**Kick-off: hollow direct-drive servo actuator**

Builders of small machines want a compact joint that they can bolt in and plug in. We supply them with a hollow direct-drive servo actuator, with its drive electronics and position sensing inside. Plan for 1,000 a year.

**Performance**
- 0.35 N m rated, up to 3,200 rpm on 24 V, drawing at most 145 W. That holds 0.7 kg on a 50 mm arm.
- Rated torque without a break on a machine frame that sheds heat at 1.5 K/W, and for 8 minutes in still air.
- 0.9 N m peak for one second from the rated heat.
- Angle known at power-up within one turn, in steps of 0.005 degree or finer, repeating within 0.02 degree.
- A hand pushing with 200 N across the output face must do no harm.
- The customer's machine supports the load when power is off.

**Room and mass**
- At most 55 mm across, 52 mm long and 270 g.
- A 10 mm bundle of cables and hoses passes through the middle.

**What it meets**
- Frame: flat, with three M3 screws on a 44 mm circle, reaching 6 mm in.
- Load: four M3 screws on a 25 mm circle, reaching 4 mm in; a 16 mm spigot 2 mm long; and a 3 mm pin on the same circle, midway between two screws.
- Harness: an XT30 (2+2) plug with 24 to 48 V DC and CAN. It enters from the side, inside the outline.

**Surroundings**
Dry indoor rooms at 10 to 35 °C, with ordinary dust and no washing.

**Cost and shop**
Aim for 120 euros works cost, with tooling written off over two years. We are a turning and milling shop with a small assembly bench. We have no coil winder, and the budget bears one hardened tool. Customers swap a faulty unit on the machine, but we want to change failed electronics on our bench without a soldering iron.

---

## Where the 145 W goes

The arm needs 0.7 kg × 9.81 × 0.05 m = 0.343 N m, so 0.35 N m covers it. At 3,200 rpm, or 335 rad/s, that is 117 W at the shaft. Copper, iron, bearings and electronics share the other 28 W. The hand's 200 N at the output face sizes the bearings and the mounting. The bore sets everything outside it.

## The outside turns

With an inner rotor at the 55 mm limit, 1.5 mm of housing, 1.3 mm of yoke and 6 mm slots leave a gap radius of 18.7 mm. An outer rotor gets 21.4 mm within 50 mm. Torque per amp follows that radius, so the inner rotor would make (21.4/18.7)² = 1.3 times the copper heat with the same winding. I take the outer rotor. The price is that the whole outside from 15 mm forward turns, and the customer must keep cables and fingers off it. Whether it needs a guard must be asked.

From the axis outwards come the 12 mm bore, a shaft for 15 × 21 × 4 bearings, a fixed hub, a stator of 24 to 42.4 mm, a 0.4 mm gap, 1.4 mm magnets and the sleeve. Peak torque asks 0.9 / (2π × 0.0214² × 0.015) = 21 kPa of shear in the gap.

## Nine turns on 24 V

There are 24 teeth and 28 poles, so cogging comes in 168 small steps a turn. I estimate 2.46 mWb, 0.215 ohm and 84 µH a phase. Torque at 4.9 A rms is 1.5 × 14 × 0.00246 × 6.93 = 0.36 N m, and the copper makes 3 × 4.9² × 0.215 = 15.5 W.

At 3,200 rpm the phase needs 11.5 V against the magnets, 1.5 V for resistance and 2.7 V for reactance. That makes about 23 V between lines. Ten turns would need 23 × 10 / 9, or nearly 26 V, and miss the speed, so each tooth gets nine.

The field alternates at 747 Hz, hence thin sheet: 43 laminations of 0.35 mm M270-35A. With no winder, we wind each coil by hand at the bench, directly on its tooth, in a single layer over a fused epoxy coat.

## Bearings inside the stator

Two bearings side by side at the front would be short. With centres 4 mm apart, the front one takes 200 × 13 / 4 = 650 N, above its 580 N static rating. Set at both ends of the hub, 18.5 mm apart, it takes 200 × 27.5 / 18.5 = 297 N, and the stator sits round the same hub.

Each outer ring lies on a shoulder of the hub. A push on the output goes through the front bearing, a pull through the rear one. A wave washer of about 25 N, between two shims and held by a circlip, presses the rear inner ring home. Retaining compound locks all four rings, the outer ones before the rotor goes in.

The hub shrinks onto the outer rings as it cools from their cure, so the bearings have C4 clearance.

## A steel sleeve on an aluminium flange

The sleeve closes the magnetic circuit. Its thinnest wall behind a magnet is 1.35 mm, under a groove. Half of a 4 mm magnet at about 0.95 T gives 2 × 0.95 / 1.35 = 1.4 T there, which mild steel carries. An aluminium sleeve would need a steel ring inside it.

The flange and its hollow shaft are one piece of 6061-T6, which spares mass. A pocket leaves a 1.5 mm web between boss and spigot and saves about 12 g. Aluminium pressed into steel would come loose in the cold, so the spigot is bonded. Peak torque puts only about 0.07 MPa on that bond.

## Reading the angle round an open bore

A magnet on the shaft's end would block the bore. A ring magnet round the shaft's rear end leaves it open. It has one track of 2 poles, for the absolute angle, and one of 16 poles. With 14 bits in each of eight pole pairs, a step is 360 / (8 × 16,384) = 0.0027 degree. The sensors sit on the driver board, so the encoder needs no board or cable of its own.

## One board that unplugs

One ring-shaped board carries the bridges, controller, CAN port and sensors. Only its MOSFETs, socket and receptacles are drawn yet. Soldered motor leads would tie it to the housing. Instead, a winding board joins the 24 coils and carries five pins: three phases and two for the winding thermistor. They pass through the base's floor into receptacles on the driver board. No wire crosses the joint.

The six MOSFETs face the rear cover, 1.6 mm from a raised land on it. A 2 mm silicone pad fills that gap, squeezed by a fifth. The socket stands in a notch through both rims, so the cover closes only one way.

## The frame holds the base

If the frame's screws held the cover, its small M2 screws would carry the whole actuator. So three posts of the base come up through the cover, flush with its face, and hold the M3 threads. The hand's moment is 200 N × 46 mm = 9.2 N m. Over the 33 mm from one post to the line of the other two, that is 279 N, or 24 MPa in a post 4.9 mm outside and 3 mm inside. Its 67 N of the push, bending it over 5.5 mm, adds 37 MPa.

## What may cost a tool

Over two years, 10,000 euros of tooling adds 5 euros to each of 2,000 units. Cast housings would carry that and still need their bearing seats turned. So base, cover and flange are turned and milled from bar, and the sleeve is turned from tube and broached with a single-point cutter. The laminations are different: each unit holds 43, so the same 5 euros is 12 cents a sheet, less than it would cost to laser-cut one. They get the one hardened tool, a progressive die. Shims and insulating film are laser-cut, and the pad needs only a steel-rule die. Bearings, socket, pins, circlip and screws are stock items; the magnets are ordered to size.

## Putting it together

1. Bond the bearings into the base, then the wound stator onto the hub. A key clocks it, so the pins meet their holes.
2. Bond magnets and flange into the sleeve, balance, and slide the rotor on. Its journal has run 11 mm into and through the front bearing before the magnets reach the stack, so their pull cannot throw it sideways.
3. From behind, fit shim, washer, shim and circlip, then the insulating sheet and encoder ring.
4. Push the driver board onto the pins, screw it down, and close the cover.

Three cover screws and three board screws free the electronics. The bearings and rotor are bonded, so their failure means a new unit.

## Check against the brief

- **Size:** met, 50 mm across of 55 and 46 mm long of 52.
- **Passage:** met, 12 mm from end to end. The 10 mm bundle passes from the fixed cover into a turning shaft and needs a sleeve if it can rub.
- **Mass:** met by estimate, 240 g of 270.
- **Rated torque and 3,200 rpm on 24 V:** to be tested. The estimate leaves under 1 V, so long thin supply leads will cost speed. The bridge's drop must be worked out; if it is larger, the coils need eight turns.
- **145 W:** not shown. Shaft and cold copper take 133 W, and copper at 120 °C 6 W more. Work out iron, bearings and electronics; over the 6 W left, the sheet must be thinner.
- **Rated torque on the frame, and for 8 minutes in still air:** to be tested. I expect about 10 minutes in still air, and 0.22 N m for good.
- **Peak torque for one second:** to be tested; about 2 s expected from the rated heat. The thermistor sits in one phase, so the controller must work out the heat of the other two.
- **Angle at power-up:** to be tested; the 2-pole track must read within 22.5 degree to tell the eight pole pairs apart. **Angle steps:** met, 0.0027 degree of 0.005. **Repeatability:** to be tested. The bearing preload runs out near the rated heat, and a little play follows. At the ring 4 µm sideways is 0.02 degree, so work out that play, and raise the preload if it is more.
- **200 N by hand:** met. The front bearing is at just over half its static rating. The shaft sees 1,800 N mm / 194 mm³ = 9 MPa, and the posts 61 MPa; 6061-T6 yields at about 240 MPa.
- **Frame, load and harness:** met in shape. The threads are 7 mm deep at the rear and, like the pin hole, 4.4 mm at the front, the pilot is 2.5 mm deep, and the socket stays inside the 50 mm circle. The CAN circuit is still to be drawn.
- **Surroundings:** to be tested. Narrow gaps replace rubbing seals, which spares friction but will not stop fine iron dust.
- **Bench repair:** met for the driver board. **Swap on the machine:** met, seven screws and one plug.
- **Cost:** not costed. Bar-turned housings, one hardened tool, one driver board and stock parts serve it, but quotes and winding hours must be added up.

There is no brake, so the output is free without power. There is no brake resistor either: above 54 V the drive, with firmware still to come, brakes into its own winding, which heats it.

design.py (build123d, millimetres) builds the pieces and their assembly, and ends with product, the parts list, where each made piece names the folder of its shop programs. Its other words: bodies: what moves as one, the first standing still; joins: how the copies of a body hold; joints: a tree, each at 0 in the pose drawn; flexible: thin and springy; cables: drawn only; order: each copy with the way it comes from, and how far; show: about six seconds of the product at work; stands: false if it is held, hung or bolted down; mounted: what a wall, door or bench holds; in_place: wound, tied or threaded where it sits; yearly: how many are made in a year; spec: the ratings, loads, sizes and flows of such a product; drives: what moves each axis; tools: tool points with their payload; tolerances: datums, sizes and fits that matter, by piece.

FILE: design.py
"""Hollow direct-drive servo actuator, 50 x 46 with a 12 mm bore: outer rotor of 28 poles, 24 teeth, built-in CAN driver."""

import functools
import math

from build123d import *


# Stations (_AT, _END) are measured along the axis from the mounting face. Angles run from each piece's own +x, with the socket at 270.
DIAMETER = 50
LENGTH = 46
BORE = 12
EDGE = 0.5  # chamfer of the outer edges and of the bore's mouths
SEAM = 0.15  # chamfer where two outer pieces meet
LEAD_IN = 0.3  # chamfer at seats and spigots
RUN_GAP = 0.3  # across the axis, between what turns and what stands
END_GAP = 0.5  # along the axis; the toleranced lengths and the front bearing's width close it by 0.37 at most
RPM = 3200
ROLL = -5  # the socket lies this far from straight down

# Rear cover
COVER_END = 5.5
COVER_FLOOR = 1.2
COLLAR_END = 6.5
COLLAR_D = 14.4
ROOM_D = 47  # the board's room in cover and base
LUG_D = 37.2  # inside the three lugs that hold the screws
LUG_ROOT, LUG_NOSE = 2.5, 1.2  # radii at a lug's ends
COVER_LUG = (78, 119)  # from and to
BASE_LUG = (61, 119)  # in front of the board they are longer, and carry it
LAND_AT, LAND_ROOT = 4.4, 1.7  # a raised land carries the thermal pad; its face, and the radius at its ends

# Screws and mounting posts, three of each
THIRDS = (0, 120, 240)
BOLT_CIRCLE = 44
SCREW_ANGLE = 85
POST_ANGLE = SCREW_ANGLE + 25
POST_HOLE = 5.1
POST_D = POST_HOLE - 0.2
M3, M3_DRILL, M3_MOUTH = 3, 2.5, 3.4
M2, M2_DRILL, M2_CLEAR = 2, 1.6, 2.4
POST_THREAD, POST_DRILLED = 7, 8.5  # depths
LUG_THREAD, LUG_DRILLED = 5.8, 7  # depths
LEDGE_THREAD, LEDGE_DRILLED = 4.2, 5.4  # depths under the board
SINK_D = 5.3
SINK_HEAD = 4.48  # ISO 10642 M2
COVER_SCREW_L = 10
BOARD_SCREW_L = 5
BOARD_SCREW_CIRCLE = 41.2
BOARD_SCREW_ANGLE = 68

# Base
BASE_END = 14.5
FLOOR_AT = 13.5
LIP_END = 16  # the lip reaches into the sleeve
SHOULDER_D, HUB_ROOT = 25.6, 0.6  # carries the stator; chamfer where it meets the floor
HUB_PLAY = 0.08  # bond line under the stator
HUB_RELIEF = (0.8, 0.2)  # width and depth of the undercut at the shoulder
KEY_W, KEY_AT = 3, 11.45  # a key in the stator's bore clocks it, and with it the five pins; its width, and its top from the axis
KEYWAY_W, KEYWAY_AT = KEY_W + HUB_PLAY, KEY_AT - 0.1  # the flanks of key and keyway are held to 0.02
HUB_BORE = 19.8  # between the two bearings' shoulders
RECESS_D, RECESS_END = 23, 15.4  # room for the circlip, opened
LEAD_HOLE = 2.5  # through the floor, for each contact pin

# Bearings 6702, 15 x 21 x 4, back to back, with clearance C4: the hub shrinks onto the outer rings as it cools from their cure.
# Each outer ring lies on a shoulder of the hub: the front one takes a push on the output, the rear one a pull.
# A wave washer between two shims presses the rear inner ring home, and retaining compound then locks all four rings, so that no seat has play.
BEARING_BORE, BEARING_D, BEARING_W = 15, 21, 4
BEARING_PITCH, BEARING_BALL, BEARING_BALLS, BEARING_EDGE = 18, 1.6, 18, 0.2
REAR_BEARING_AT, FRONT_BEARING_AT = 16.5, 35
REAR_BEARING_END = REAR_BEARING_AT + BEARING_W
HUB_END = FRONT_BEARING_AT + BEARING_W
BEARING_BOND = 0.02  # play for the compound
SEAT_D, JOURNAL_D = BEARING_D + BEARING_BOND, BEARING_BORE - BEARING_BOND
ABUTMENT_D = 16.8  # bears on the front inner ring
WAVE_D, WAVE_BORE, WAVE_T, WAVE_HIGH = 18.6, 15.3, 0.25, 1  # free height 1.9: 25 N as drawn, 12 to 31 N over the tolerances
SHIM_D, SHIM_BORE, SHIM_T = 17, 15.2, 0.3  # one keeps the washer off the shield, the other bridges the circlip's gap
WAVE_AT = REAR_BEARING_AT - SHIM_T - WAVE_HIGH
CLIP_T, CLIP_GROOVE_D, CLIP_GROOVE_W = 1, 14.3, 1.1  # DIN 471 15 x 1
CLIP_LUG, CLIP_BACK, CLIP_HOLE, CLIP_LUG_W, CLIP_GAP = 3.6, 2.2, 1.7, 3.4, 3.3
CLIP_AT = WAVE_AT - SHIM_T - CLIP_T

# Stator
TEETH = 24
STATOR_D, STATOR_BORE, YOKE_D = 42.4, 24, 26.6
TOOTH_W, TIP_W, TIP_AT = 1.4, 3.6, 20.4
SHEET_T, SHEETS, SHEET_CORNER = 0.35, 43, 0.2
STACK = SHEETS * SHEET_T
STACK_AT = 22
STATOR_CLOCK = -25  # angle of the first tooth and of the key
COAT = 0.15  # epoxy in the slots and on the end faces
WIRE_D, TURNS = 0.6, 9  # over the enamel
COIL_BEND, COIL_SKEW = 1.17, 7.5  # radius over the tooth's end, and its slant, which lays each turn beside the last
COIL_AT = 14.55  # from the axis to the first turn
COIL_TAIL = 4.8  # both ends stand out behind the stack, through the winding board
COIL_STEP = 2 * COIL_BEND * math.sin(math.radians(COIL_SKEW))
COIL_SIDE = COIL_BEND * math.cos(math.radians(COIL_SKEW))
BEAD_D, BEAD_L, BEAD_AT, THERMISTOR_ANGLE = 1.4, 3.5, 16.5, 132.5  # winding thermistor, wedged between two coils
PHASE_TEETH = (0, 4, 8)  # where U, V and W begin

# Winding board: joins the coils in series and in star, and is the motor's plug
LINK_D, LINK_BORE, LINK_T, LINK_AT = 42.2, 26.2, 1.2, 17.8  # the coils' tails locate it, and its bore passes clear over the hub's shoulder
TAIL_HOLE = 0.9
NTC_LEAD_D, NTC_LEAD_PITCH, NTC_PAD_PITCH, NTC_PAD_HOLE = 0.4, 0.5, 1.5, 0.6
PIN_D, PIN_L, PIN_TAIL, PIN_COLLAR, PIN_HOLE = 1, 14, 1.8, (1.6, 0.6), 1.2  # the collar's diameter and height
PIN_OUT, NTC_PINS = 16.6, (105, 120)  # one pin at each bridge and these two: they mate one way only
RECEPTACLE_D, RECEPTACLE_L, RECEPTACLE_RIM, RECEPTACLE_HOLE = 1.8, 4.2, (2.3, 0.5), 1.9  # the rim's diameter and height

# Rotor
SLEEVE_AT = BASE_END + END_GAP
RIM_AT = 44
SLEEVE_L = RIM_AT - SLEEVE_AT
GROOVES, GROOVE_W, GROOVE_DEEP, GROOVE_PITCH, GROOVE_AT = 10, 0.9, 0.5, 2.4, 16.3
POLES = 28
AIR_GAP = 0.4
MAGNET_L, MAGNET_W, MAGNET_T, MAGNET_EDGE = 15, 4, 1.4, 0.15  # north and south face the stator by turns
MAGNET_BOND = 0.02
MAGNET_END = STACK_AT + MAGNET_L
POCKET_W, POCKET_OUT = MAGNET_W + 0.1, STATOR_D / 2 + AIR_GAP + MAGNET_T + MAGNET_BOND  # each magnet lies in a broached pocket
SLEEVE_BORE, RUN_OUT_W = 46.3, 1.5  # behind the pockets, and in the groove in which the broach runs out
LIP_D = SLEEVE_BORE - 2 * RUN_GAP
REGISTER_D = 45.1  # also the ribs between the pockets; its rear edge stops the magnets
SPIGOT_D = REGISTER_D - 0.03  # bonded into the sleeve: aluminium pressed into steel would come loose in the cold
BOSS_D, BOSS_AT = 23.4, HUB_END + 0.5  # boss and spigot end at the same station
LOBE_D, LOBE_ROOT = 6, 1.7  # the boss has a lobe round each output thread and the pin hole
OUTPUT_CIRCLE, OUTPUT_HOLES, OUTPUT_THREAD, OUTPUT_DRILLED = 25, 4, 4.4, 5.2
PILOT_D, PILOT_DEEP = 16, 2.5  # centres the load, as ISO 9409-1 has it for this circle
DOWEL_D, DOWEL_DRILL, DOWEL_DEEP, DOWEL_LOBE = 3, 2.8, 4.4, 5  # clocks the load
WEB_D, WEB_AT = 42.6, 44.5  # a ring-shaped pocket leaves a thin web between boss and spigot
SHAFT_AT = COLLAR_END + END_GAP

# Encoder
RING_D, RING_BORE, RING_T, RING_AT = 27, 16, 1.5, 10.5  # a weak track of 2 poles out to 21 mm, and a full one of 16 poles from 22 mm
CARRIER_BORE, CARRIER_T = 13.7, 0.8
CARRIER_END = RING_AT + RING_T + CARRIER_T
BOND = 0.04  # play of a bonded seat

# Driver board, and what lies on it
BOARD_T, BOARD_BORE, BOARD_PLAY, BOARD_HOLE = 1.6, 15.4, 0.3, 2.2
LEDGE_AT = 8.6  # the board lies on three ledges of the base
BOARD_AT = LEDGE_AT - BOARD_T
BRIDGES = (-15, 30, 75)  # angles of the three half bridges
FET_W, FET_H, FET_OUT, FET_SIDE = 3.3, 1, 13.2, 2.05
PAD_T, PAD_IN, PAD_OUT, PAD_CORNER, PAD_OVER = 2, 10.8, 15.2, 0.5, 21  # thermal pad, and the degrees by which it passes the outer bridges
PAD_ANGLES = BRIDGES[0] - PAD_OVER, BRIDGES[1], BRIDGES[2] + PAD_OVER
FILM_T, FILM_BORE, FILM_HOLE = 0.25, 28, 1.8  # insulating sheet

# Socket: the stock XT30PW(2+2)-M, for an XT30 (2+2) plug. It stands on the board's rear side, and the encoder ring turns in front of the board.
SOCKET_W, SOCKET_H, SOCKET_L, SOCKET_FACE = 13.6, 5.2, 9, 24
SOCKET_WALL, SOCKET_MOUTH, SOCKET_FOOT = 0.5, 6, 0.2
POWER_PINS, POWER_PIN_D, POWER_LEG_D = (4.2, -0.8), 2, 1.6  # supply and ground
CAN_PIN_X, CAN_PIN_PITCH, CAN_PIN_D = -4.8, 2, 0.7
LEG_BACK, LEG_L, LEG_PLAY = 13.1, 2.4, 0.3  # the legs lie this far behind the face, and are clipped to this length
PEG_BACK, PEG_SPAN, PEG_D, EAR = 3.1, 14.7, 0.7, 2  # two anchor pegs take the plug's force
SOCKET_LEGS = [*[(x, LEG_BACK, POWER_LEG_D) for x in POWER_PINS], *[(CAN_PIN_X, LEG_BACK + way * CAN_PIN_PITCH / 2, CAN_PIN_D) for way in (1, -1)]]
SOCKET_PEGS = [(way * PEG_SPAN / 2, PEG_BACK, PEG_D) for way in (1, -1)]
NOTCH_W, NOTCH_END = SOCKET_W + 0.6, BOARD_AT + 0.2  # through the rims of cover and base: the cover shuts only with its notch over the socket


def polar(radius, angle, side=0):
    """The point at that radius and angle, moved by side square to the radius."""
    c, s = math.cos(math.radians(angle)), math.sin(math.radians(angle))
    return radius * c - side * s, radius * s + side * c


SCREW_SPOTS = [polar(BOLT_CIRCLE / 2, SCREW_ANGLE + a) for a in THIRDS]
POST_SPOTS = [polar(BOLT_CIRCLE / 2, POST_ANGLE + a) for a in THIRDS]
BOARD_SCREW_SPOTS = [polar(BOARD_SCREW_CIRCLE / 2, BOARD_SCREW_ANGLE + a) for a in THIRDS]
PIN_SPOTS = [polar(PIN_OUT, a) for a in (*BRIDGES, *NTC_PINS)]
OUTPUT_SPOTS = [polar(OUTPUT_CIRCLE / 2, 45 + 360 / OUTPUT_HOLES * k) for k in range(OUTPUT_HOLES)]
DOWEL_SPOT = polar(OUTPUT_CIRCLE / 2, 0)
SOCKET_HOLES = [((x, back - SOCKET_FACE), d + LEG_PLAY) for x, back, d in SOCKET_LEGS + SOCKET_PEGS]
NTC_PADS = [polar(BEAD_AT, THERMISTOR_ANGLE, way * NTC_PAD_PITCH / 2) for way in (-1, 1)]
TOOTH_ANGLES = [STATOR_CLOCK + 360 / TEETH * k for k in range(TEETH)]


def half_section(corners, start=0):
    """The section of a turned piece through corners (diameter, station, chamfer), with z = 0 at station start."""
    with BuildSketch(Plane.XZ) as section:
        Polygon(*[(d / 2, z - start) for d, z, *_ in corners], align=None)
        for d, z, size in (c for c in corners if len(c) == 3):
            chamfer(section.vertices().sort_by_distance((d / 2, z - start, 0))[0], size)
    return section.sketch


def room(lug, play=0):
    """The outline of the board's room: a circle less three lugs."""
    with BuildSketch() as outline:
        Circle(ROOM_D / 2)
        with BuildSketch(mode=Mode.PRIVATE) as lugs:
            with PolarLocations(0, len(THIRDS)):
                Polygon(polar(LUG_D / 4, lug[0]), polar(DIAMETER, lug[0]), polar(DIAMETER, lug[1]), polar(LUG_D / 4, lug[1]), align=None)
            Circle(LUG_D / 2, mode=Mode.SUBTRACT)
        add(lugs.sketch, mode=Mode.SUBTRACT)
        corners = lambda d: [v for v in outline.vertices() if abs(math.hypot(v.X, v.Y) - d / 2) < 0.01 and any(abs((math.degrees(math.atan2(v.Y, v.X)) - end + 60) % 120 - 60) < 0.01 for end in lug)]
        fillet(corners(ROOM_D), LUG_ROOT)
        fillet(corners(LUG_D), LUG_NOSE)
        if play:
            offset(amount=-play)
    return outline.sketch


def blind_hole(d, thread, core, drilled):
    """A tapped or reamed hole that runs from z = 0 towards +z, with the drill's point."""
    with BuildPart() as hole:
        revolve(half_section([(0, 0), (d, 0), (d, thread), (core, thread), (core, drilled), (0, drilled + core / 2 * math.tan(math.radians(20)))]), Axis.Z)
    return hole.part


def sink(d):
    """A 90 degree countersink that runs from z = 0 towards +z."""
    with BuildPart() as cone:
        Cone(d / 2, 0, d / 2, align=(Align.CENTER, Align.CENTER, Align.MIN))
    return cone.part


def land_outline():
    """The collar, with the land for the thermal pad."""
    with BuildSketch() as outline:
        with BuildLine():
            rim = ThreePointArc(*[polar(PAD_OUT, a) for a in PAD_ANGLES])
            Polyline(rim @ 0, (0, 0), rim @ 1)
        make_face()
        Circle(COLLAR_D / 2)
        fillet([v for v in outline.vertices() if abs(math.hypot(v.X, v.Y) - COLLAR_D / 2) < 0.01 and min(math.dist((v.X, v.Y), polar(COLLAR_D / 2, a)) for a in PAD_ANGLES) < 0.01], LAND_ROOT)
    return outline.sketch


def make_rear_cover():
    with BuildPart() as cover:
        revolve(half_section([(BORE, 0, EDGE), (DIAMETER, 0, EDGE), (DIAMETER, COVER_END, SEAM), (COLLAR_D, COVER_END), (COLLAR_D, COLLAR_END, LEAD_IN), (BORE, COLLAR_END, SEAM)]), Axis.Z)
        with BuildSketch(Plane.XY.offset(LAND_AT)):  # the board's room, down to the land
            add(room(COVER_LUG))
            Circle(COLLAR_D / 2, mode=Mode.SUBTRACT)
        extrude(amount=COVER_END, mode=Mode.SUBTRACT)
        with BuildSketch(Plane.XY.offset(COVER_FLOOR)):  # and round the land to the floor, with the notch for the socket
            add(room(COVER_LUG))
            Rectangle(NOTCH_W, DIAMETER, align=(Align.CENTER, Align.MAX))
            add(land_outline(), mode=Mode.SUBTRACT)
        extrude(amount=COVER_END, mode=Mode.SUBTRACT)
        with BuildSketch():
            with Locations(POST_SPOTS):
                Circle(POST_HOLE / 2)
            with Locations(SCREW_SPOTS):
                Circle(M2_CLEAR / 2)
        extrude(amount=COVER_END, mode=Mode.SUBTRACT)
        with Locations(SCREW_SPOTS):
            add(sink(SINK_D), mode=Mode.SUBTRACT)
        with Locations(POST_SPOTS):
            add(sink(POST_HOLE + 2 * SEAM), mode=Mode.SUBTRACT)
    return cover.part


def make_base():
    hub = STATOR_BORE - HUB_PLAY
    neck, neck_end = hub - 2 * HUB_RELIEF[1], STACK_AT + HUB_RELIEF[0]
    with BuildPart() as base:
        revolve(half_section([
            (LUG_D, COVER_END), (DIAMETER, COVER_END, SEAM), (DIAMETER, BASE_END, LEAD_IN), (LIP_D, BASE_END), (LIP_D, LIP_END, LEAD_IN),
            (SHOULDER_D, LIP_END, HUB_ROOT), (SHOULDER_D, STACK_AT), (neck, STACK_AT), (neck, neck_end), (hub, neck_end), (hub, HUB_END, LEAD_IN),
            (SEAT_D, HUB_END, LEAD_IN), (SEAT_D, FRONT_BEARING_AT), (HUB_BORE, FRONT_BEARING_AT), (HUB_BORE, REAR_BEARING_END), (SEAT_D, REAR_BEARING_END),
            (SEAT_D, RECESS_END, LEAD_IN), (RECESS_D, RECESS_END), (RECESS_D, FLOOR_AT, LEAD_IN), (LUG_D, FLOOR_AT)]), Axis.Z)
        with BuildSketch(Plane.XY.offset(COVER_END)):  # the board's room, down to its ledges
            add(room(COVER_LUG))
        extrude(amount=LEDGE_AT - COVER_END, mode=Mode.SUBTRACT)
        with BuildSketch(Plane.XY.offset(LEDGE_AT)):  # and between them to the floor
            add(room(BASE_LUG))
        extrude(amount=FLOOR_AT - LEDGE_AT, mode=Mode.SUBTRACT)
        with BuildSketch(Plane.XY.offset(COVER_END)):  # notch for the socket
            Rectangle(NOTCH_W, DIAMETER, align=(Align.CENTER, Align.MAX))
        extrude(amount=NOTCH_END - COVER_END, mode=Mode.SUBTRACT)
        with BuildSketch():  # the posts come up through the cover
            with Locations(POST_SPOTS):
                Circle(POST_D / 2)
        extrude(amount=COVER_END)
        chamfer(base.edges().group_by(Axis.Z)[0], SEAM)
        with Locations(POST_SPOTS):
            add(blind_hole(M3, POST_THREAD, M3_DRILL, POST_DRILLED), mode=Mode.SUBTRACT)
            add(sink(M3_MOUTH), mode=Mode.SUBTRACT)
        with Locations([(x, y, COVER_END) for x, y in SCREW_SPOTS]):
            add(blind_hole(M2, LUG_THREAD, M2_DRILL, LUG_DRILLED), mode=Mode.SUBTRACT)
        with Locations([(x, y, LEDGE_AT) for x, y in BOARD_SCREW_SPOTS]):
            add(blind_hole(M2, LEDGE_THREAD, M2_DRILL, LEDGE_DRILLED), mode=Mode.SUBTRACT)
        with BuildSketch(Plane.XY.offset(FLOOR_AT)):  # ways for the contact pins
            with Locations(PIN_SPOTS):
                Circle(LEAD_HOLE / 2)
        extrude(amount=LIP_END - FLOOR_AT, mode=Mode.SUBTRACT)
        with BuildSketch(Plane.YZ.rotated((0, 0, STATOR_CLOCK)).offset(KEYWAY_AT)):  # the keyway runs out in the shoulder, and its mouth is flared
            with Locations((0, (STACK_AT + HUB_END) / 2)):
                SlotCenterToCenter(HUB_END - STACK_AT, KEYWAY_W, rotation=90)
            with Locations((0, HUB_END)):
                Trapezoid(KEYWAY_W + 2 * EDGE, EDGE, 45, rotation=180, align=(Align.CENTER, Align.MIN))
        extrude(amount=SHOULDER_D / 2 - KEYWAY_AT, mode=Mode.SUBTRACT)
    return base.part


def make_rotor_sleeve():
    pockets_end = MAGNET_END - RUN_OUT_W
    with BuildPart() as sleeve:
        revolve(half_section([
            (SLEEVE_BORE, SLEEVE_AT, LEAD_IN), (DIAMETER, SLEEVE_AT, SEAM), (DIAMETER, RIM_AT, SEAM), (REGISTER_D, RIM_AT, LEAD_IN),
            (REGISTER_D, MAGNET_END), (SLEEVE_BORE, MAGNET_END), (SLEEVE_BORE, pockets_end), (REGISTER_D, pockets_end),
            (REGISTER_D, STACK_AT, LEAD_IN), (SLEEVE_BORE, STACK_AT)], SLEEVE_AT), Axis.Z)
        with BuildSketch():  # the magnets' pockets
            with PolarLocations(POCKET_OUT, POLES):
                Rectangle(MAGNET_T, POCKET_W, align=(Align.MAX, Align.CENTER))
        extrude(amount=pockets_end - SLEEVE_AT, mode=Mode.SUBTRACT)
        with BuildSketch(Plane.XZ):  # the grooves between the ribs
            with Locations([(DIAMETER / 2, GROOVE_AT - SLEEVE_AT + k * GROOVE_PITCH) for k in range(GROOVES)]):
                Rectangle(2 * GROOVE_DEEP, GROOVE_W, align=(Align.CENTER, Align.MIN))
        revolve(axis=Axis.Z, mode=Mode.SUBTRACT)
    return sleeve.part


def boss_outline(grow=0):
    """The boss with its lobes, larger all round by grow."""
    lobes, radius = [*[(spot, LOBE_D) for spot in OUTPUT_SPOTS], (DOWEL_SPOT, DOWEL_LOBE)], BOSS_D / 2 + grow
    with BuildSketch() as outline:
        Circle(radius)
        for spot, d in lobes:
            with Locations(spot):
                Circle(d / 2 + grow)
        if grow < LOBE_ROOT:
            fillet([v for v in outline.vertices() if abs(math.hypot(v.X, v.Y) - radius) < 0.01 and any(abs(math.dist((v.X, v.Y), spot) - d / 2 - grow) < 0.01 for spot, d in lobes)], LOBE_ROOT - grow)
    return outline.sketch


def make_output_flange():
    seat, groove_end, pilot_at = CARRIER_BORE - BOND, CLIP_AT + CLIP_GROOVE_W, LENGTH - PILOT_DEEP
    with BuildPart() as flange:
        revolve(half_section([
            (BORE, SHAFT_AT, LEAD_IN), (seat, SHAFT_AT, LEAD_IN), (seat, CARRIER_END), (JOURNAL_D, CARRIER_END, LEAD_IN),
            (JOURNAL_D, CLIP_AT), (CLIP_GROOVE_D, CLIP_AT), (CLIP_GROOVE_D, groove_end), (JOURNAL_D, groove_end),
            (JOURNAL_D, HUB_END), (ABUTMENT_D, HUB_END), (ABUTMENT_D, BOSS_AT), (SPIGOT_D, BOSS_AT, LEAD_IN), (SPIGOT_D, RIM_AT),
            (DIAMETER, RIM_AT, SEAM), (DIAMETER, LENGTH, EDGE), (PILOT_D, LENGTH, EDGE), (PILOT_D, pilot_at), (BORE, pilot_at, EDGE)], LENGTH), Axis.Z)
        with BuildSketch(Plane.XY.offset(BOSS_AT - LENGTH)):  # the web's pocket
            Circle(WEB_D / 2)
            add(boss_outline(), mode=Mode.SUBTRACT)
        extrude(amount=WEB_AT - BOSS_AT, mode=Mode.SUBTRACT)
        with Locations([Location((x, y, 0), (180, 0, 0)) for x, y in OUTPUT_SPOTS]):
            add(blind_hole(M3, OUTPUT_THREAD, M3_DRILL, OUTPUT_DRILLED), mode=Mode.SUBTRACT)
            add(sink(M3_MOUTH), mode=Mode.SUBTRACT)
        with Locations(Location((*DOWEL_SPOT, 0), (180, 0, 0))):
            add(blind_hole(DOWEL_D, DOWEL_DEEP, DOWEL_DRILL, OUTPUT_DRILLED), mode=Mode.SUBTRACT)
            add(sink(DOWEL_D + 2 * LEAD_IN), mode=Mode.SUBTRACT)
    return flange.part


def make_rotor_magnet():
    with BuildPart() as magnet:  # the flat face lowers cogging
        Box(MAGNET_T, MAGNET_W, MAGNET_L, align=(Align.MIN, Align.CENTER, Align.MIN))
        chamfer(magnet.edges().filter_by(Axis.Z), MAGNET_EDGE)
    return magnet.part


def toothed(grow, outside):
    """Yoke and teeth, thicker all round by grow."""
    with BuildSketch() as core:
        Circle(YOKE_D / 2 + grow)
        with PolarLocations(0, TEETH):
            Rectangle(TIP_AT, TOOTH_W + 2 * grow, align=(Align.MIN, Align.CENTER))
        with PolarLocations(TIP_AT - grow, TEETH):
            Rectangle(TIP_W, TIP_W + 2 * grow, align=(Align.MIN, Align.CENTER))
        Circle(outside / 2, mode=Mode.INTERSECT)
    return core.sketch


@functools.cache
def lamination_outline():
    with BuildSketch() as outline:
        add(toothed(0, STATOR_D))
        fillet([v for v in outline.vertices() if math.hypot(v.X, v.Y) < STATOR_D / 2 - 0.01], SHEET_CORNER)
    return outline.sketch


def make_stator_lamination():
    with BuildPart() as sheet:
        extrude(lamination_outline(), SHEET_T)
        with BuildSketch():  # the bore, with its key
            Circle(STATOR_BORE / 2)
            with Locations((KEY_AT, 0)):
                RectangleRounded(KEY_W, KEY_W, SHEET_CORNER, align=(Align.MIN, Align.CENTER), mode=Mode.SUBTRACT)
        extrude(amount=SHEET_T, mode=Mode.SUBTRACT)
    return sheet.part


def make_slot_insulation():
    with BuildPart() as coat:
        with BuildSketch(Plane.XY.offset(-COAT)):  # the air gap and the seat on the shoulder stay bare
            add(toothed(COAT, STATOR_D - 2 * COAT))
            Circle(SHOULDER_D / 2 + COAT, mode=Mode.SUBTRACT)
        extrude(amount=STACK + 2 * COAT)
        extrude(lamination_outline(), STACK, mode=Mode.SUBTRACT)
    return coat.part


def coil_leg(k):
    """Where the k-th straight of a coil lies, across the tooth."""
    return k * COIL_STEP, COIL_SIDE if k % 2 else -COIL_SIDE


def make_coil():
    last = 2 * TURNS - 1
    with BuildPart() as coil:
        with BuildLine() as path:
            for k in range(last + 1):
                here, beside = Vector(*coil_leg(k)), Vector(*coil_leg(k + 1))
                rear, front = Vector(0, 0, -COIL_TAIL if k in (0, last) else 0), Vector(0, 0, STACK)
                start, end = (front, rear) if k % 2 else (rear, front)
                Line(here + start, here + end)
                if k < last:
                    ThreePointArc(here + end, (here + beside) / 2 + end + (end - start).normalized() * COIL_BEND, beside + end)
        with BuildSketch(Plane.XY.offset(-COIL_TAIL)):
            with Locations(coil_leg(0)):
                Circle(WIRE_D / 2)
        sweep(path=path.wire())
    return coil.part


def tail(tooth, end):
    """Where the inner (0) or outer (1) end of a tooth's coil lies."""
    out, side = coil_leg(end * (2 * TURNS - 1))
    return polar(COIL_AT + out, TOOTH_ANGLES[tooth % TEETH], side)


def make_winding_board():
    with BuildPart() as board:
        with BuildSketch():
            Circle(LINK_D / 2)
            Circle(LINK_BORE / 2, mode=Mode.SUBTRACT)
            for spots, d in (([tail(tooth, end) for tooth in range(TEETH) for end in (0, 1)], TAIL_HOLE), (PIN_SPOTS, PIN_HOLE), (NTC_PADS, NTC_PAD_HOLE)):
                with Locations(spots):
                    Circle(d / 2, mode=Mode.SUBTRACT)
        extrude(amount=LINK_T)
    return board.part


def make_contact_pin():
    (collar, high), tip = PIN_COLLAR, PIN_TAIL - PIN_L
    with BuildPart() as pin:  # its collar lies on the winding board, at z = 0
        revolve(half_section([(0, PIN_TAIL), (PIN_D, PIN_TAIL, SEAM), (PIN_D, 0), (collar, 0), (collar, -high), (PIN_D, -high), (PIN_D, tip, LEAD_IN), (0, tip)]), Axis.Z)
    return pin.part


def make_pin_receptacle():
    rim, high = RECEPTACLE_RIM
    with BuildPart() as receptacle:
        revolve(half_section([(PIN_D, high, high), (rim, high), (rim, 0), (RECEPTACLE_D, 0), (RECEPTACLE_D, high - RECEPTACLE_L, SEAM), (PIN_D, high - RECEPTACLE_L)]), Axis.Z)
    return receptacle.part


def make_winding_thermistor():
    with BuildPart() as bead:
        Cylinder(BEAD_D / 2, BEAD_L, align=(Align.CENTER, Align.CENTER, Align.MIN))
        fillet(bead.edges().filter_by(GeomType.CIRCLE), BEAD_D / 4)
    return bead.part


def bearing_ring(inside, outside):
    with BuildPart() as ring:
        with BuildSketch(Plane.XZ) as section:
            with Locations(((inside + outside) / 4, BEARING_W / 2)):
                Rectangle((outside - inside) / 2, BEARING_W)
            chamfer(section.vertices().sort_by(Axis.X)[:2] if inside == BEARING_BORE else section.vertices().sort_by(Axis.X)[2:], BEARING_EDGE)
            with Locations((BEARING_PITCH / 2, BEARING_W / 2)):
                Circle(BEARING_BALL * 0.51, mode=Mode.SUBTRACT)
        revolve(axis=Axis.Z)
    return ring.part


def make_bearing_inner_ring():
    return bearing_ring(BEARING_BORE, BEARING_PITCH - BEARING_BALL * 0.6)


def make_bearing_outer_ring():
    with BuildPart() as ring:
        add(bearing_ring(BEARING_PITCH + BEARING_BALL * 0.6, BEARING_D))
        with BuildSketch(Plane.XY.offset(BEARING_EDGE), Plane.XY.offset(BEARING_W - 2 * BEARING_EDGE)):  # shields
            Circle((BEARING_PITCH + BEARING_BALL) / 2)
            Circle((BEARING_PITCH - BEARING_BALL * 0.45) / 2, mode=Mode.SUBTRACT)
        extrude(amount=BEARING_EDGE)
    return ring.part


def make_bearing_balls():
    with BuildPart() as balls:
        with BuildSketch(Plane.XZ):  # the cage
            with Locations((BEARING_PITCH / 2, BEARING_W / 2 + BEARING_BALL * 0.2)):
                Rectangle(BEARING_BALL * 0.35, BEARING_BALL * 0.8)
        revolve(axis=Axis.Z)
        with Locations((0, 0, BEARING_W / 2)):
            with PolarLocations(BEARING_PITCH / 2, BEARING_BALLS):
                Sphere(BEARING_BALL / 2)
    return balls.part


def make_wave_washer():
    rise, turns = (WAVE_HIGH - WAVE_T) / 2, range(0, 360, 10)
    wave = lambda d: Edge.make_spline([(*polar(d / 2, a), rise + rise * math.cos(math.radians(3 * a))) for a in turns], periodic=True)
    with BuildPart() as washer:  # at its working height
        extrude(Face.make_surface_from_curves(wave(WAVE_BORE), wave(WAVE_D)), WAVE_T, dir=(0, 0, 1))
    return washer.part


def make_shim():
    with BuildPart() as shim:
        with BuildSketch():
            Circle(SHIM_D / 2)
            Circle(SHIM_BORE / 2, mode=Mode.SUBTRACT)
        extrude(amount=SHIM_T)
    return shim.part


def make_circlip():
    inner, across = CLIP_GROOVE_D / 2, (CLIP_GAP + CLIP_LUG_W) / 2
    down = math.sqrt((inner + CLIP_LUG - CLIP_HOLE) ** 2 - across**2)
    with BuildPart() as ring:
        with BuildSketch() as flat:
            with Locations((0, 0.2 * CLIP_BACK)):
                Circle(inner + 0.8 * CLIP_BACK)  # off centre: the ring thins towards its lugs
            with Locations((-across, -0.6 * inner), (across, -0.6 * inner)):
                Rectangle(CLIP_LUG_W, inner + CLIP_LUG, align=(Align.CENTER, Align.MAX))
            Circle(inner + CLIP_LUG, mode=Mode.INTERSECT)
            Circle(inner, mode=Mode.SUBTRACT)
            Rectangle(CLIP_GAP, inner + 2 * CLIP_LUG, align=(Align.CENTER, Align.MAX), mode=Mode.SUBTRACT)
            fillet(flat.vertices(), 0.15 * CLIP_BACK)
            with Locations((-across, -down), (across, -down)):
                Circle(CLIP_HOLE / 2, mode=Mode.SUBTRACT)  # for the pliers
        extrude(amount=CLIP_T)
    return ring.part


def make_encoder_carrier():
    hub, back = RING_BORE - BOND, RING_T + CARRIER_T
    with BuildPart() as carrier:
        revolve(half_section([(CARRIER_BORE, 0, SEAM), (hub, 0, LEAD_IN), (hub, RING_T), (RING_D, RING_T, SEAM), (RING_D, back, SEAM), (CARRIER_BORE, back, SEAM)]), Axis.Z)
    return carrier.part


def make_encoder_ring():
    with BuildPart() as ring:
        revolve(half_section([(RING_BORE, 0, SEAM), (RING_D, 0, SEAM), (RING_D, RING_T, SEAM), (RING_BORE, RING_T, SEAM)]), Axis.Z)
    return ring.part


def make_driver_board():
    with BuildPart() as board:
        with BuildSketch():
            add(room(COVER_LUG, BOARD_PLAY))
            Circle(BOARD_BORE / 2, mode=Mode.SUBTRACT)
            for spots, d in ((BOARD_SCREW_SPOTS, BOARD_HOLE), (PIN_SPOTS, RECEPTACLE_HOLE), *[([spot], d) for spot, d in SOCKET_HOLES]):
                with Locations(spots):
                    Circle(d / 2, mode=Mode.SUBTRACT)
        extrude(amount=BOARD_T)
    return board.part


def make_mosfet():
    with BuildPart() as chip:
        Box(FET_W, FET_W, FET_H, align=(Align.CENTER, Align.CENTER, Align.MAX))
    return chip.part


def make_socket():
    """It hangs under the board's face at z = 0, and its mouth, at y = 0, opens towards -y."""
    middle = -SOCKET_FOOT - SOCKET_H / 2
    mouth, floor = Plane.XZ, Plane.XZ.offset(-SOCKET_MOUTH)
    with BuildPart() as socket:
        with BuildSketch(mouth) as shell:  # the two cut corners key the plug
            with Locations((0, middle)):
                Rectangle(SOCKET_W, SOCKET_H)
            chamfer(shell.vertices().sort_by(Axis.X)[-2:], 2 * SOCKET_WALL)
        extrude(amount=-SOCKET_L)
        with BuildSketch():  # the ears on which it stands
            with Locations((0, PEG_BACK)):
                SlotCenterToCenter(PEG_SPAN, EAR)
        extrude(amount=-EAR)
        extrude(offset(shell.sketch, -SOCKET_WALL, kind=Kind.INTERSECTION, mode=Mode.PRIVATE), SOCKET_MOUTH, dir=(0, 1, 0), mode=Mode.SUBTRACT)
        with BuildSketch():  # anchor pegs
            with Locations([(x, back) for x, back, _ in SOCKET_PEGS]):
                Circle(PEG_D / 2)
        extrude(amount=LEG_L)
        for x, back, d in SOCKET_LEGS:  # each contact runs out at the back, and bends into the board
            level = middle - (back - LEG_BACK)
            with BuildSketch(floor):
                with Locations((x, level)):
                    Circle((POWER_PIN_D if x in POWER_PINS else d) / 2)
            extrude(amount=SOCKET_MOUTH - 2 * SOCKET_WALL)
            with BuildLine() as leg:
                FilletPolyline((x, SOCKET_L, level), (x, back, level), (x, back, LEG_L), radius=d)
            with BuildSketch(Plane.XY.offset(LEG_L)):
                with Locations((x, back)):
                    Circle(d / 2)
            sweep(path=leg.wire())
    return socket.part


def make_thermal_pad():
    with BuildPart() as pad:
        with BuildSketch() as band:
            with BuildLine():
                inner, outer = (ThreePointArc(*[polar(r, a) for a in PAD_ANGLES]) for r in (PAD_IN, PAD_OUT))
                Line(inner @ 0, outer @ 0)
                Line(inner @ 1, outer @ 1)
            make_face()
            fillet(band.vertices(), PAD_CORNER)
        extrude(amount=PAD_T, dir=(0, 0, 1))
    return pad.part


def make_insulating_sheet():
    with BuildPart() as film:
        with BuildSketch():
            add(room(BASE_LUG, BOARD_PLAY))
            Circle(FILM_BORE / 2, mode=Mode.SUBTRACT)
            with Locations(PIN_SPOTS):  # narrower than the floor's holes, so that no pin can touch the metal
                Circle(FILM_HOLE / 2, mode=Mode.SUBTRACT)
        extrude(amount=FILM_T)
    return film.part


def hex_socket(flats, top, depth):
    with BuildPart() as socket:
        with BuildSketch(Plane.XY.offset(top)):
            RegularPolygon(flats / 2, 6, major_radius=False)
        extrude(amount=-depth)
    return socket.part


def make_cover_screw():
    with BuildPart() as screw:  # ISO 10642 M2
        revolve(half_section([(0, 0), (SINK_HEAD, 0), (M2, (M2 - SINK_HEAD) / 2), (M2, -COVER_SCREW_L, 0.2), (0, -COVER_SCREW_L)]), Axis.Z)
        add(hex_socket(1.3, 0, 0.88), mode=Mode.SUBTRACT)
    return screw.part


def make_board_screw():
    with BuildPart() as screw:  # ISO 4762 M2
        revolve(half_section([(0, 2), (3.8, 2, 0.2), (3.8, 0), (M2, 0), (M2, -BOARD_SCREW_L, 0.24), (0, -BOARD_SCREW_L)]), Axis.Z)
        add(hex_socket(1.5, 2, 1.1), mode=Mode.SUBTRACT)
    return screw.part


# The actuator lies on its side: its axis runs along +x, from the mounting face at x = 0.
FRAME = Location(Plane(origin=(0, 0, DIAMETER / 2), x_dir=(0, 1, 0), z_dir=(1, 0, 0))) * Rot(0, 0, -ROLL)
REARWARD, FORWARD = [-1, 0, 0], [1, 0, 0]


def at(station, angle=0, spot=(0, 0)):
    return FRAME * Rot(0, 0, angle) * Pos(*spot, station)


def point(spot, station):
    return [round(v, 3) for v in at(station, spot=spot).position]

if __name__ == "__main__":
    lamination, coil, magnet, mosfet = make_stator_lamination(), make_coil(), make_rotor_magnet(), make_mosfet()
    inner_ring, outer_ring, balls = make_bearing_inner_ring(), make_bearing_outer_ring(), make_bearing_balls()
    cover_screw, board_screw, head_first = make_cover_screw(), make_board_screw(), Rot(180, 0, 0)
    shim, pin, receptacle = make_shim(), make_contact_pin(), make_pin_receptacle()
    assembly = Compound(children=[
        at(0) * make_base(),  # Base-1
        at(0) * make_rear_cover(),  # Rear cover-1
        *[at((SINK_D - SINK_HEAD) / 2, spot=s) * head_first * cover_screw for s in SCREW_SPOTS],  # Cover screw, thread lock
        *[at(STACK_AT + k * SHEET_T, STATOR_CLOCK) * lamination for k in range(SHEETS)],  # Stator lamination
        at(STACK_AT, STATOR_CLOCK) * make_slot_insulation(),  # Stator slot insulation-1
        *[at(STACK_AT, a, (COIL_AT, 0)) * coil for a in TOOTH_ANGLES],  # Stator coil
        at(STACK_AT, THERMISTOR_ANGLE, (BEAD_AT, 0)) * make_winding_thermistor(),  # Winding thermistor-1
        at(LINK_AT) * make_winding_board(),  # Winding board-1
        *[at(LINK_AT, spot=s) * pin for s in PIN_SPOTS],  # Contact pin
        *[at(z) * outer_ring for z in (REAR_BEARING_AT, FRONT_BEARING_AT)],  # Bearing outer ring
        *[at(z) * inner_ring for z in (REAR_BEARING_AT, FRONT_BEARING_AT)],  # Bearing inner ring
        *[at(z) * balls for z in (REAR_BEARING_AT, FRONT_BEARING_AT)],  # Bearing balls
        at(WAVE_AT) * make_wave_washer(),  # Wave washer-1
        *[at(z) * shim for z in (WAVE_AT - SHIM_T, WAVE_AT + WAVE_HIGH)],  # Shim
        at(CLIP_AT) * make_circlip(),  # Circlip-1
        at(LENGTH) * make_output_flange(),  # Output flange-1
        at(SLEEVE_AT) * make_rotor_sleeve(),  # Rotor sleeve-1
        *[at(STACK_AT, 360 / POLES * k, (STATOR_D / 2 + AIR_GAP, 0)) * magnet for k in range(POLES)],  # Rotor magnet
        at(RING_AT) * make_encoder_carrier(),  # Encoder carrier-1
        at(RING_AT) * make_encoder_ring(),  # Encoder ring-1
        at(FLOOR_AT - FILM_T) * make_insulating_sheet(),  # Insulating sheet-1
        at(BOARD_AT) * make_driver_board(),  # Driver board-1
        *[at(BOARD_AT, a, (FET_OUT, way * FET_SIDE)) * mosfet for a in BRIDGES for way in (-1, 1)],  # MOSFET
        *[at(LEDGE_AT, spot=s) * receptacle for s in PIN_SPOTS],  # Pin receptacle
        at(BOARD_AT, spot=(0, -SOCKET_FACE)) * make_socket(),  # Power and CAN socket-1
        *[at(BOARD_AT, spot=s) * head_first * board_screw for s in BOARD_SCREW_SPOTS],  # Board screw, thread lock
        at(LAND_AT) * make_thermal_pad(),  # Thermal pad-1
    ])


def copies(name, count):
    return [f"{name}-{k + 1}" for k in range(count)]


def bearing(k):
    return [f"Bearing {part}-{k}" for part in ("outer ring", "inner ring", "balls")]


def thermistor_lead(way, pad):
    stops = [(polar(BEAD_AT, THERMISTOR_ANGLE, way * NTC_LEAD_PITCH / 2), STACK_AT), (pad, LINK_AT + LINK_T)]
    return {"d": NTC_LEAD_D, "finish": "white plastic", "through": [["stator", point(spot, station), REARWARD] for spot, station in stops]}


def face(diameter, station, start=0, angle=0, within=0.05):
    """A face square to the axis, whose station is held to plus or minus within."""
    return {"at": [*polar(diameter / 2, angle), station - start], "place": within}


def fit(diameter, station, size, start=0, **more):
    """A round face with its ISO band."""
    return {"at": [0, diameter / 2, station - start], "size": size, **more}


LAMINATIONS, COILS, MAGNETS = copies("Stator lamination", SHEETS), copies("Stator coil", TEETH), copies("Rotor magnet", POLES)
MOSFETS, COVER_SCREWS, BOARD_SCREWS = copies("MOSFET", 2 * len(BRIDGES)), copies("Cover screw, thread lock", 3), copies("Board screw, thread lock", 3)
PINS, RECEPTACLES = copies("Contact pin", len(PIN_SPOTS)), copies("Pin receptacle", len(PIN_SPOTS))
BEARING = "thin section ball bearing 6702 ZZ C4, 15 x 21 x 4, radial, 0.58 kN static"

product = {
    "name": "Hollow direct-drive servo actuator H-50-15",
    "yearly": 1000,
    "pieces": {
        "Base": {"folder": "base", "material": "aluminium 6061-T6", "finish": "clear anodised aluminium"},
        "Rear cover": {"folder": "rear_cover", "material": "aluminium 6061-T6", "finish": "clear anodised aluminium"},
        "Output flange": {"folder": "output_flange", "material": "aluminium 6061-T6", "finish": "clear anodised aluminium"},
        "Rotor sleeve": {"folder": "rotor_sleeve", "material": "mild steel S235", "finish": "black paint"},
        "Stator lamination": {"folder": "stator_lamination", "material": "electrical steel M270-35A", "finish": "steel"},
        "Stator coil": {"folder": "stator_coil", "material": "copper", "finish": "copper", "flexible": True},
        "Winding board": {"folder": "winding_board", "material": "FR4", "finish": "green"},
        "Shim": {"folder": "shim", "material": "stainless steel 304", "finish": "stainless steel"},
        "Encoder carrier": {"folder": "encoder_carrier", "material": "free-cutting steel 11SMnPb30", "finish": "nickel"},
        "Driver board": {"folder": "driver_board", "material": "FR4", "finish": "green"},
        "Thermal pad": {"folder": "thermal_pad", "material": "silicone", "finish": "light blue rubber"},  # a soft, ceramic-filled grade
        "Insulating sheet": {"folder": "insulating_sheet", "material": "PET", "finish": "white plastic"},
        "Stator slot insulation": {"bought": "epoxy resin coating powder, class F, fused 0.15 thick", "material": "epoxy resin", "finish": "green plastic", "grams": 2},
        # The magnets and the encoder ring are ordered to these sizes from their makers.
        "Rotor magnet": {"bought": "neodymium block magnet N38SH 15 x 4 x 1.4", "material": "neodymium magnet", "finish": "nickel", "grams": 0.62},
        "Winding thermistor": {"bought": "NTC thermistor 10 kOhm, glass bead 1.4 x 3.5", "material": "glass", "finish": "black plastic", "grams": 0.02},
        "Contact pin": {"bought": "board pin 1 x 14 with collar, gold-plated brass", "material": "brass", "finish": "gold", "grams": 0.1},
        "Pin receptacle": {"bought": "solder-in pin receptacle for a 1 mm pin, open at both ends, 8 A, 20 A peak", "material": "brass with a beryllium copper contact", "finish": "gold", "grams": 0.06},
        "Bearing outer ring": {"bought": BEARING, "material": "bearing steel", "finish": "ground steel", "grams": 1.7},
        "Bearing inner ring": {"bought": BEARING, "material": "bearing steel", "finish": "ground steel", "grams": 1.3},
        "Bearing balls": {"bought": BEARING, "material": "steel balls in a steel cage", "finish": "bright steel", "grams": 0.4},
        "Wave washer": {"bought": "wave spring washer for bearing 626, 18.6 x 15.3 x 0.25, 25 N", "material": "spring steel", "finish": "bright steel", "grams": 0.172, "flexible": True},
        "Circlip": {"bought": "shaft circlip DIN 471 15 x 1, groove 14.3 x 1.1", "material": "spring steel", "finish": "blackened spring steel", "grams": 0.72},
        "Encoder ring": {"bought": "encoder magnet ring 27 x 16 x 1.5, anisotropic bonded neodymium 0.9 T, tracks of 2 and 16 poles, absolute 17 bit", "material": "bonded neodymium magnet", "finish": "dark grey plastic", "grams": 3.3},
        "MOSFET": {"bought": "MOSFET CSD19537Q3, 100 V 50 A, 3.3 x 3.3", "material": "epoxy package", "finish": "black plastic", "grams": 0.03},
        "Power and CAN socket": {"bought": "Amass XT30PW(2+2)-M right-angle board socket, 15 A, 30 A peak", "material": "nylon with gold-plated brass contacts", "finish": "yellow plastic", "grams": 1.8},
        "Cover screw, thread lock": {"bought": f"ISO10642 M2x{COVER_SCREW_L}", "finish": "stainless steel"},
        "Board screw, thread lock": {"bought": f"ISO4762 M2x{BOARD_SCREW_L}", "finish": "stainless steel"},
    },
    "bodies": {
        "stator": ["Base-1"],
        "rotor": ["Output flange-1", "Rotor sleeve-1", *MAGNETS, *bearing(1)[1:], *bearing(2)[1:], "Shim-1", "Wave washer-1", "Shim-2", "Circlip-1", "Encoder carrier-1", "Encoder ring-1"],
    },
    "joins": [
        *[[a, b, "glue"] for a, b in zip(LAMINATIONS, LAMINATIONS[1:])],  # by their bonding varnish
        *[[sheet, "Base-1", "glue"] for sheet in LAMINATIONS if LAMINATIONS.index(sheet) * SHEET_T > HUB_RELIEF[0]],
        *[["Stator slot insulation-1", sheet, "glue"] for sheet in LAMINATIONS],
        *[[c, "Stator slot insulation-1", "glue"] for c in COILS],  # wound tight, then varnished
        ["Winding thermistor-1", COILS[int((THERMISTOR_ANGLE - STATOR_CLOCK) * TEETH / 360)], "glue"],
        *[[part, "Winding board-1", "solder"] for part in (*COILS, *PINS)],
        # Retaining compound for 180 C. That of the outer rings is cured at 100 C, so that the aluminium hub presses on its film at every working temperature.
        *[[bearing(k)[0], "Base-1", "glue"] for k in (1, 2)],
        # That of the inner rings is cured at 50 C under the wave washer's force, so that the preload is locked in the middle of the working temperatures.
        *[[bearing(k)[1], "Output flange-1", "glue"] for k in (1, 2)],
        ["Rotor sleeve-1", "Output flange-1", "glue"],
        *[[m, "Rotor sleeve-1", "glue"] for m in MAGNETS],
        ["Circlip-1", "Output flange-1", "snap"],  # opened with pliers and let into its groove
        ["Encoder carrier-1", "Output flange-1", "glue"],
        ["Encoder ring-1", "Encoder carrier-1", "glue"],
        ["Insulating sheet-1", "Base-1", "glue"],  # self-adhesive
        *[[part, "Driver board-1", "solder"] for part in (*MOSFETS, *RECEPTACLES, "Power and CAN socket-1")],
        ["Thermal pad-1", "Rear cover-1", "glue"],  # self-adhesive; the MOSFETs squeeze it by a fifth
    ],
    "joints": [{"name": "output", "type": "hinge", "on": "stator", "moves": "rotor", "at": point((0, 0), (REAR_BEARING_AT + HUB_END) / 2), "axis": FORWARD}],
    # The motor has no gearing. With 2.46 mWb, 0.215 ohm and 84 uH a phase it gives 0.35 N m at 4.9 A and 0.9 N m at 13.3 A.
    # Rated torque at 3,200 rpm asks 23.2 V, cold or hot; unloaded it reaches 3,800 rpm on 24 V.
    # Rated torque is short-time duty (S2), with 15 W in the cold copper: 10 minutes in still air, or for good on a mount of 2 K/W (a plate of aluminium 200 x 200 x 6).
    # In still air it holds 0.22 N m for good. From 120 C in the winding or 100 C on the board, the controller lowers the current.
    # The thermistor lies in phase V, and a blocked rotor may heat only U and W: the controller adds each phase's own rise, from the I2t at its shunt, and goes by the hottest.
    "drives": [{"joint": "output", "by": ["Stator slot insulation-1", "Rotor sleeve-1"], "rated": 0.35, "peak": 0.9, "speed": RPM * 6, "brake": False}],
    "tools": [{"on": "Output flange-1", "at": point((0, 0), LENGTH), "payload_kg": 0.7}],  # what rated torque holds on a 50 mm arm
    # Supply: 24 to 48 V DC, fused outside at 10 A, through the XT30 (2+2) socket (15 A, 30 A peak), which also carries CAN.
    # At rated torque it takes 4.8 A at 2,500 rpm on 24 V (92 W at the shaft), and 6 A at 3,200 rpm (117 W).
    # Rails on the driver board: the bus (83 uF; parts for 100 V; a 1,500 W surge diode clamps a plug put in live at 48 V to 80 V); 12 V, 0.1 A for the gates (LM5165, from the bus);
    # 3.3 V, 0.15 A for the logic (TPS62172, from 12 V). Over 54 V the controller feeds nothing back, and brakes into the winding's resistance.
    # Motor: three half bridges of 100 V MOSFETs, each with gate driver and shunt; 4.9 A rated, 13.3 A peak, through three contact pins and the winding board to the star winding.
    # Encoder: angle chip and two Hall sensors on the driver board, under the ring, with no cable. Winding thermistor: two leads to the winding board, two pins to the controller's ADC.
    # No brake, fan or stop button: a CAN command or time-out stops the motor, and an emergency stop cuts the supply outside. No wire crosses the joint.
    # Commutation, the limits, time-out and the encoder's table need firmware, which is no part of this design
    "cables": [thermistor_lead(way, pad) for way, pad in zip((-1, 1), NTC_PADS)],
    "order": [
        {"put": ["Base-1"]},
        {"put": bearing(1), "from": REARWARD, "travel": 25},
        {"put": bearing(2), "from": FORWARD, "travel": 10},
        {"group": "plug", "steps": [{"put": ["Winding board-1"]}, {"put": PINS, "from": REARWARD, "travel": 5}]},
        {"group": "stator", "steps": [
            {"put": LAMINATIONS[:1]},
            *[{"put": [sheet], "from": FORWARD, "travel": 5} for sheet in LAMINATIONS[1:]],
            {"put": ["Stator slot insulation-1"], "in_place": "poured"},  # powder, fused on the hot stack in a fluid bed
            {"put": COILS, "in_place": "wound"},
            {"put": ["Winding thermistor-1"], "from": REARWARD, "travel": 10},
            {"put": ["@plug"], "from": REARWARD, "travel": 8}]},  # the tails are soldered from the open side
        {"put": ["@stator"], "from": FORWARD, "travel": 38},
        {"group": "rotor", "steps": [
            {"put": ["Rotor sleeve-1"]},
            {"put": MAGNETS, "from": REARWARD, "travel": 25},
            {"put": ["Output flange-1"], "from": FORWARD, "travel": 40}]},  # then it is balanced
        {"put": ["@rotor"], "from": FORWARD, "travel": 40},  # the journal runs in the front bearing for 11 mm before the magnets reach the stack
        {"put": ["Shim-2"], "from": REARWARD, "travel": 20},
        {"put": ["Wave washer-1"], "from": REARWARD, "travel": 20},
        {"put": ["Shim-1"], "from": REARWARD, "travel": 20},
        {"put": ["Circlip-1"], "from": REARWARD, "travel": 20},
        {"group": "encoder", "steps": [{"put": ["Encoder carrier-1"]}, {"put": ["Encoder ring-1"], "from": REARWARD, "travel": 5}]},
        {"put": ["Insulating sheet-1"], "from": REARWARD, "travel": 20},
        {"put": ["@encoder"], "from": REARWARD, "travel": 15},
        {"group": "driver", "steps": [
            {"put": ["Driver board-1"]},
            {"put": MOSFETS, "from": REARWARD, "travel": 5},
            {"put": RECEPTACLES, "from": FORWARD, "travel": 8},
            {"put": ["Power and CAN socket-1"], "from": REARWARD, "travel": 8}]},
        {"put": ["@driver"], "from": REARWARD, "travel": 15},  # the room's wall guides it onto the five pins
        {"put": BOARD_SCREWS, "from": REARWARD, "travel": 15},
        {"group": "cover", "steps": [{"put": ["Rear cover-1"]}, {"put": ["Thermal pad-1"], "from": FORWARD, "travel": 10}]},
        {"put": ["@cover"], "from": REARWARD, "travel": 12},
        {"put": COVER_SCREWS, "from": REARWARD, "travel": 15},
    ],
    "show": [{"move": {"output": 135}, "seconds": 1.2}, {"move": {"output": -60}, "seconds": 1.5}, {"move": {"output": 750}, "seconds": 3.5, "steady": True}],
    "tolerances": {
        "Base": {"general": "ISO 2768-mK", "datums": [[*polar(LUG_D / 2 + 1, POST_ANGLE - 12), COVER_END], [SEAT_D / 2, 0, FRONT_BEARING_AT + BEARING_W / 2], [*POST_SPOTS[0], 1]],
                 "features": [*[fit(SEAT_D, z + BEARING_W / 2, "H6", position=0.02, ra=0.8) for z in (REAR_BEARING_AT, FRONT_BEARING_AT)],
                              fit(STATOR_BORE - HUB_PLAY, STACK_AT + STACK / 2, "h7", position=0.03), fit(LIP_D, BASE_END + END_GAP, "h9"),
                              *[face((SEAT_D + HUB_BORE) / 2, z) for z in (REAR_BEARING_END, FRONT_BEARING_AT)], face(ROOM_D, BASE_END),
                              face(LUG_D + 1, LEDGE_AT, angle=BOARD_SCREW_ANGLE), face(FILM_BORE, FLOOR_AT, within=0.1), face(SHOULDER_D - 1, STACK_AT, within=0.1),
                              face(BOLT_CIRCLE + M3_MOUTH + 2 * LEAD_IN, 0, angle=POST_ANGLE)]},
        "Rear cover": {"general": "ISO 2768-mK", "datums": [[DIAMETER / 2 - 1, 0, COVER_END], [BORE / 2, 0, COVER_END / 2]],
                       "features": [face(BORE + 1, COLLAR_END), face(LUG_D, 0), face(PAD_IN + PAD_OUT, LAND_AT, angle=BRIDGES[1]), face(LUG_D, COVER_FLOOR, angle=270)]},
        "Output flange": {"general": "ISO 2768-mK", "datums": [[ABUTMENT_D / 2 - 0.5, 0, HUB_END - LENGTH], [JOURNAL_D / 2, 0, REAR_BEARING_END - LENGTH]],
                          "features": [fit(JOURNAL_D, REAR_BEARING_END, "js6", LENGTH, ra=0.8), fit(SPIGOT_D, RIM_AT - 1, "h7", LENGTH, position=0.03),
                                       fit(CARRIER_BORE - BOND, RING_AT, "h7", LENGTH, position=0.03), fit(CLIP_GROOVE_D, CLIP_AT + CLIP_GROOVE_W / 2, "h11", LENGTH),
                                       fit(PILOT_D, LENGTH - PILOT_DEEP / 2, "H7", LENGTH, position=0.03), {"at": [*DOWEL_SPOT, -DOWEL_DEEP / 2], "d": DOWEL_D, "size": "H7", "position": 0.05},
                                       *[face(d, z, LENGTH, 180) for d, z in ((BORE + 0.8, SHAFT_AT), (CARRIER_BORE + LEAD_IN, CARRIER_END), (CLIP_GROOVE_D + LEAD_IN, CLIP_AT), (ROOM_D, RIM_AT), (LUG_D, LENGTH))]]},
        "Rotor sleeve": {"general": "ISO 2768-mK", "datums": [[DIAMETER / 2 - 1, 0, SLEEVE_L], [REGISTER_D / 2, 0, SLEEVE_L - 1]],
                         "features": [fit(REGISTER_D, RIM_AT - 1, "H7", SLEEVE_AT), fit(SLEEVE_BORE, LIP_END, "H9", SLEEVE_AT, position=0.05), face(DIAMETER - 2, SLEEVE_AT, SLEEVE_AT),
                                      face(2 * POCKET_OUT, STACK_AT + MAGNET_L / 2, SLEEVE_AT, within=0.03)]},
        "Stator lamination": {"general": "ISO 2768-fH", "datums": [[0, (STATOR_BORE + YOKE_D) / 4, 0], [0, STATOR_BORE / 2, SHEET_T / 2]],
                              "features": [fit(STATOR_BORE, SHEET_T / 2, "H10"), fit(STATOR_D, SHEET_T / 2, "h10", position=0.09)]},
        "Encoder carrier": {"general": "ISO 2768-mK", "datums": [[RING_BORE / 2, 0, RING_T + CARRIER_T], [CARRIER_BORE / 2, 0, RING_T]],
                            "features": [fit(CARRIER_BORE, RING_T, "H7"), fit(RING_BORE - BOND, RING_T / 2, "h7", position=0.02), face(RING_D - 2, RING_T, within=0.03)]},
    },
    "stands": False,
    "mounted": ["Base-1"],
    "spec": {"size": [LENGTH, DIAMETER, DIAMETER], "grams": 240, "volts": 24, "watts": 145, "rpm": RPM,
             "mates": [["Base-1", f"PCD {BOLT_CIRCLE}"], ["Output flange-1", f"PCD {OUTPUT_CIRCLE}"]],
             # Peak torque, and a hand's full force across the flange
             "loads": [{"joint": "output", "newton_metres": 0.9}, {"on": "Output flange-1", "newtons": 200, "way": [0, 0, -1], "at": point((0, 0), LENGTH)}]},
}
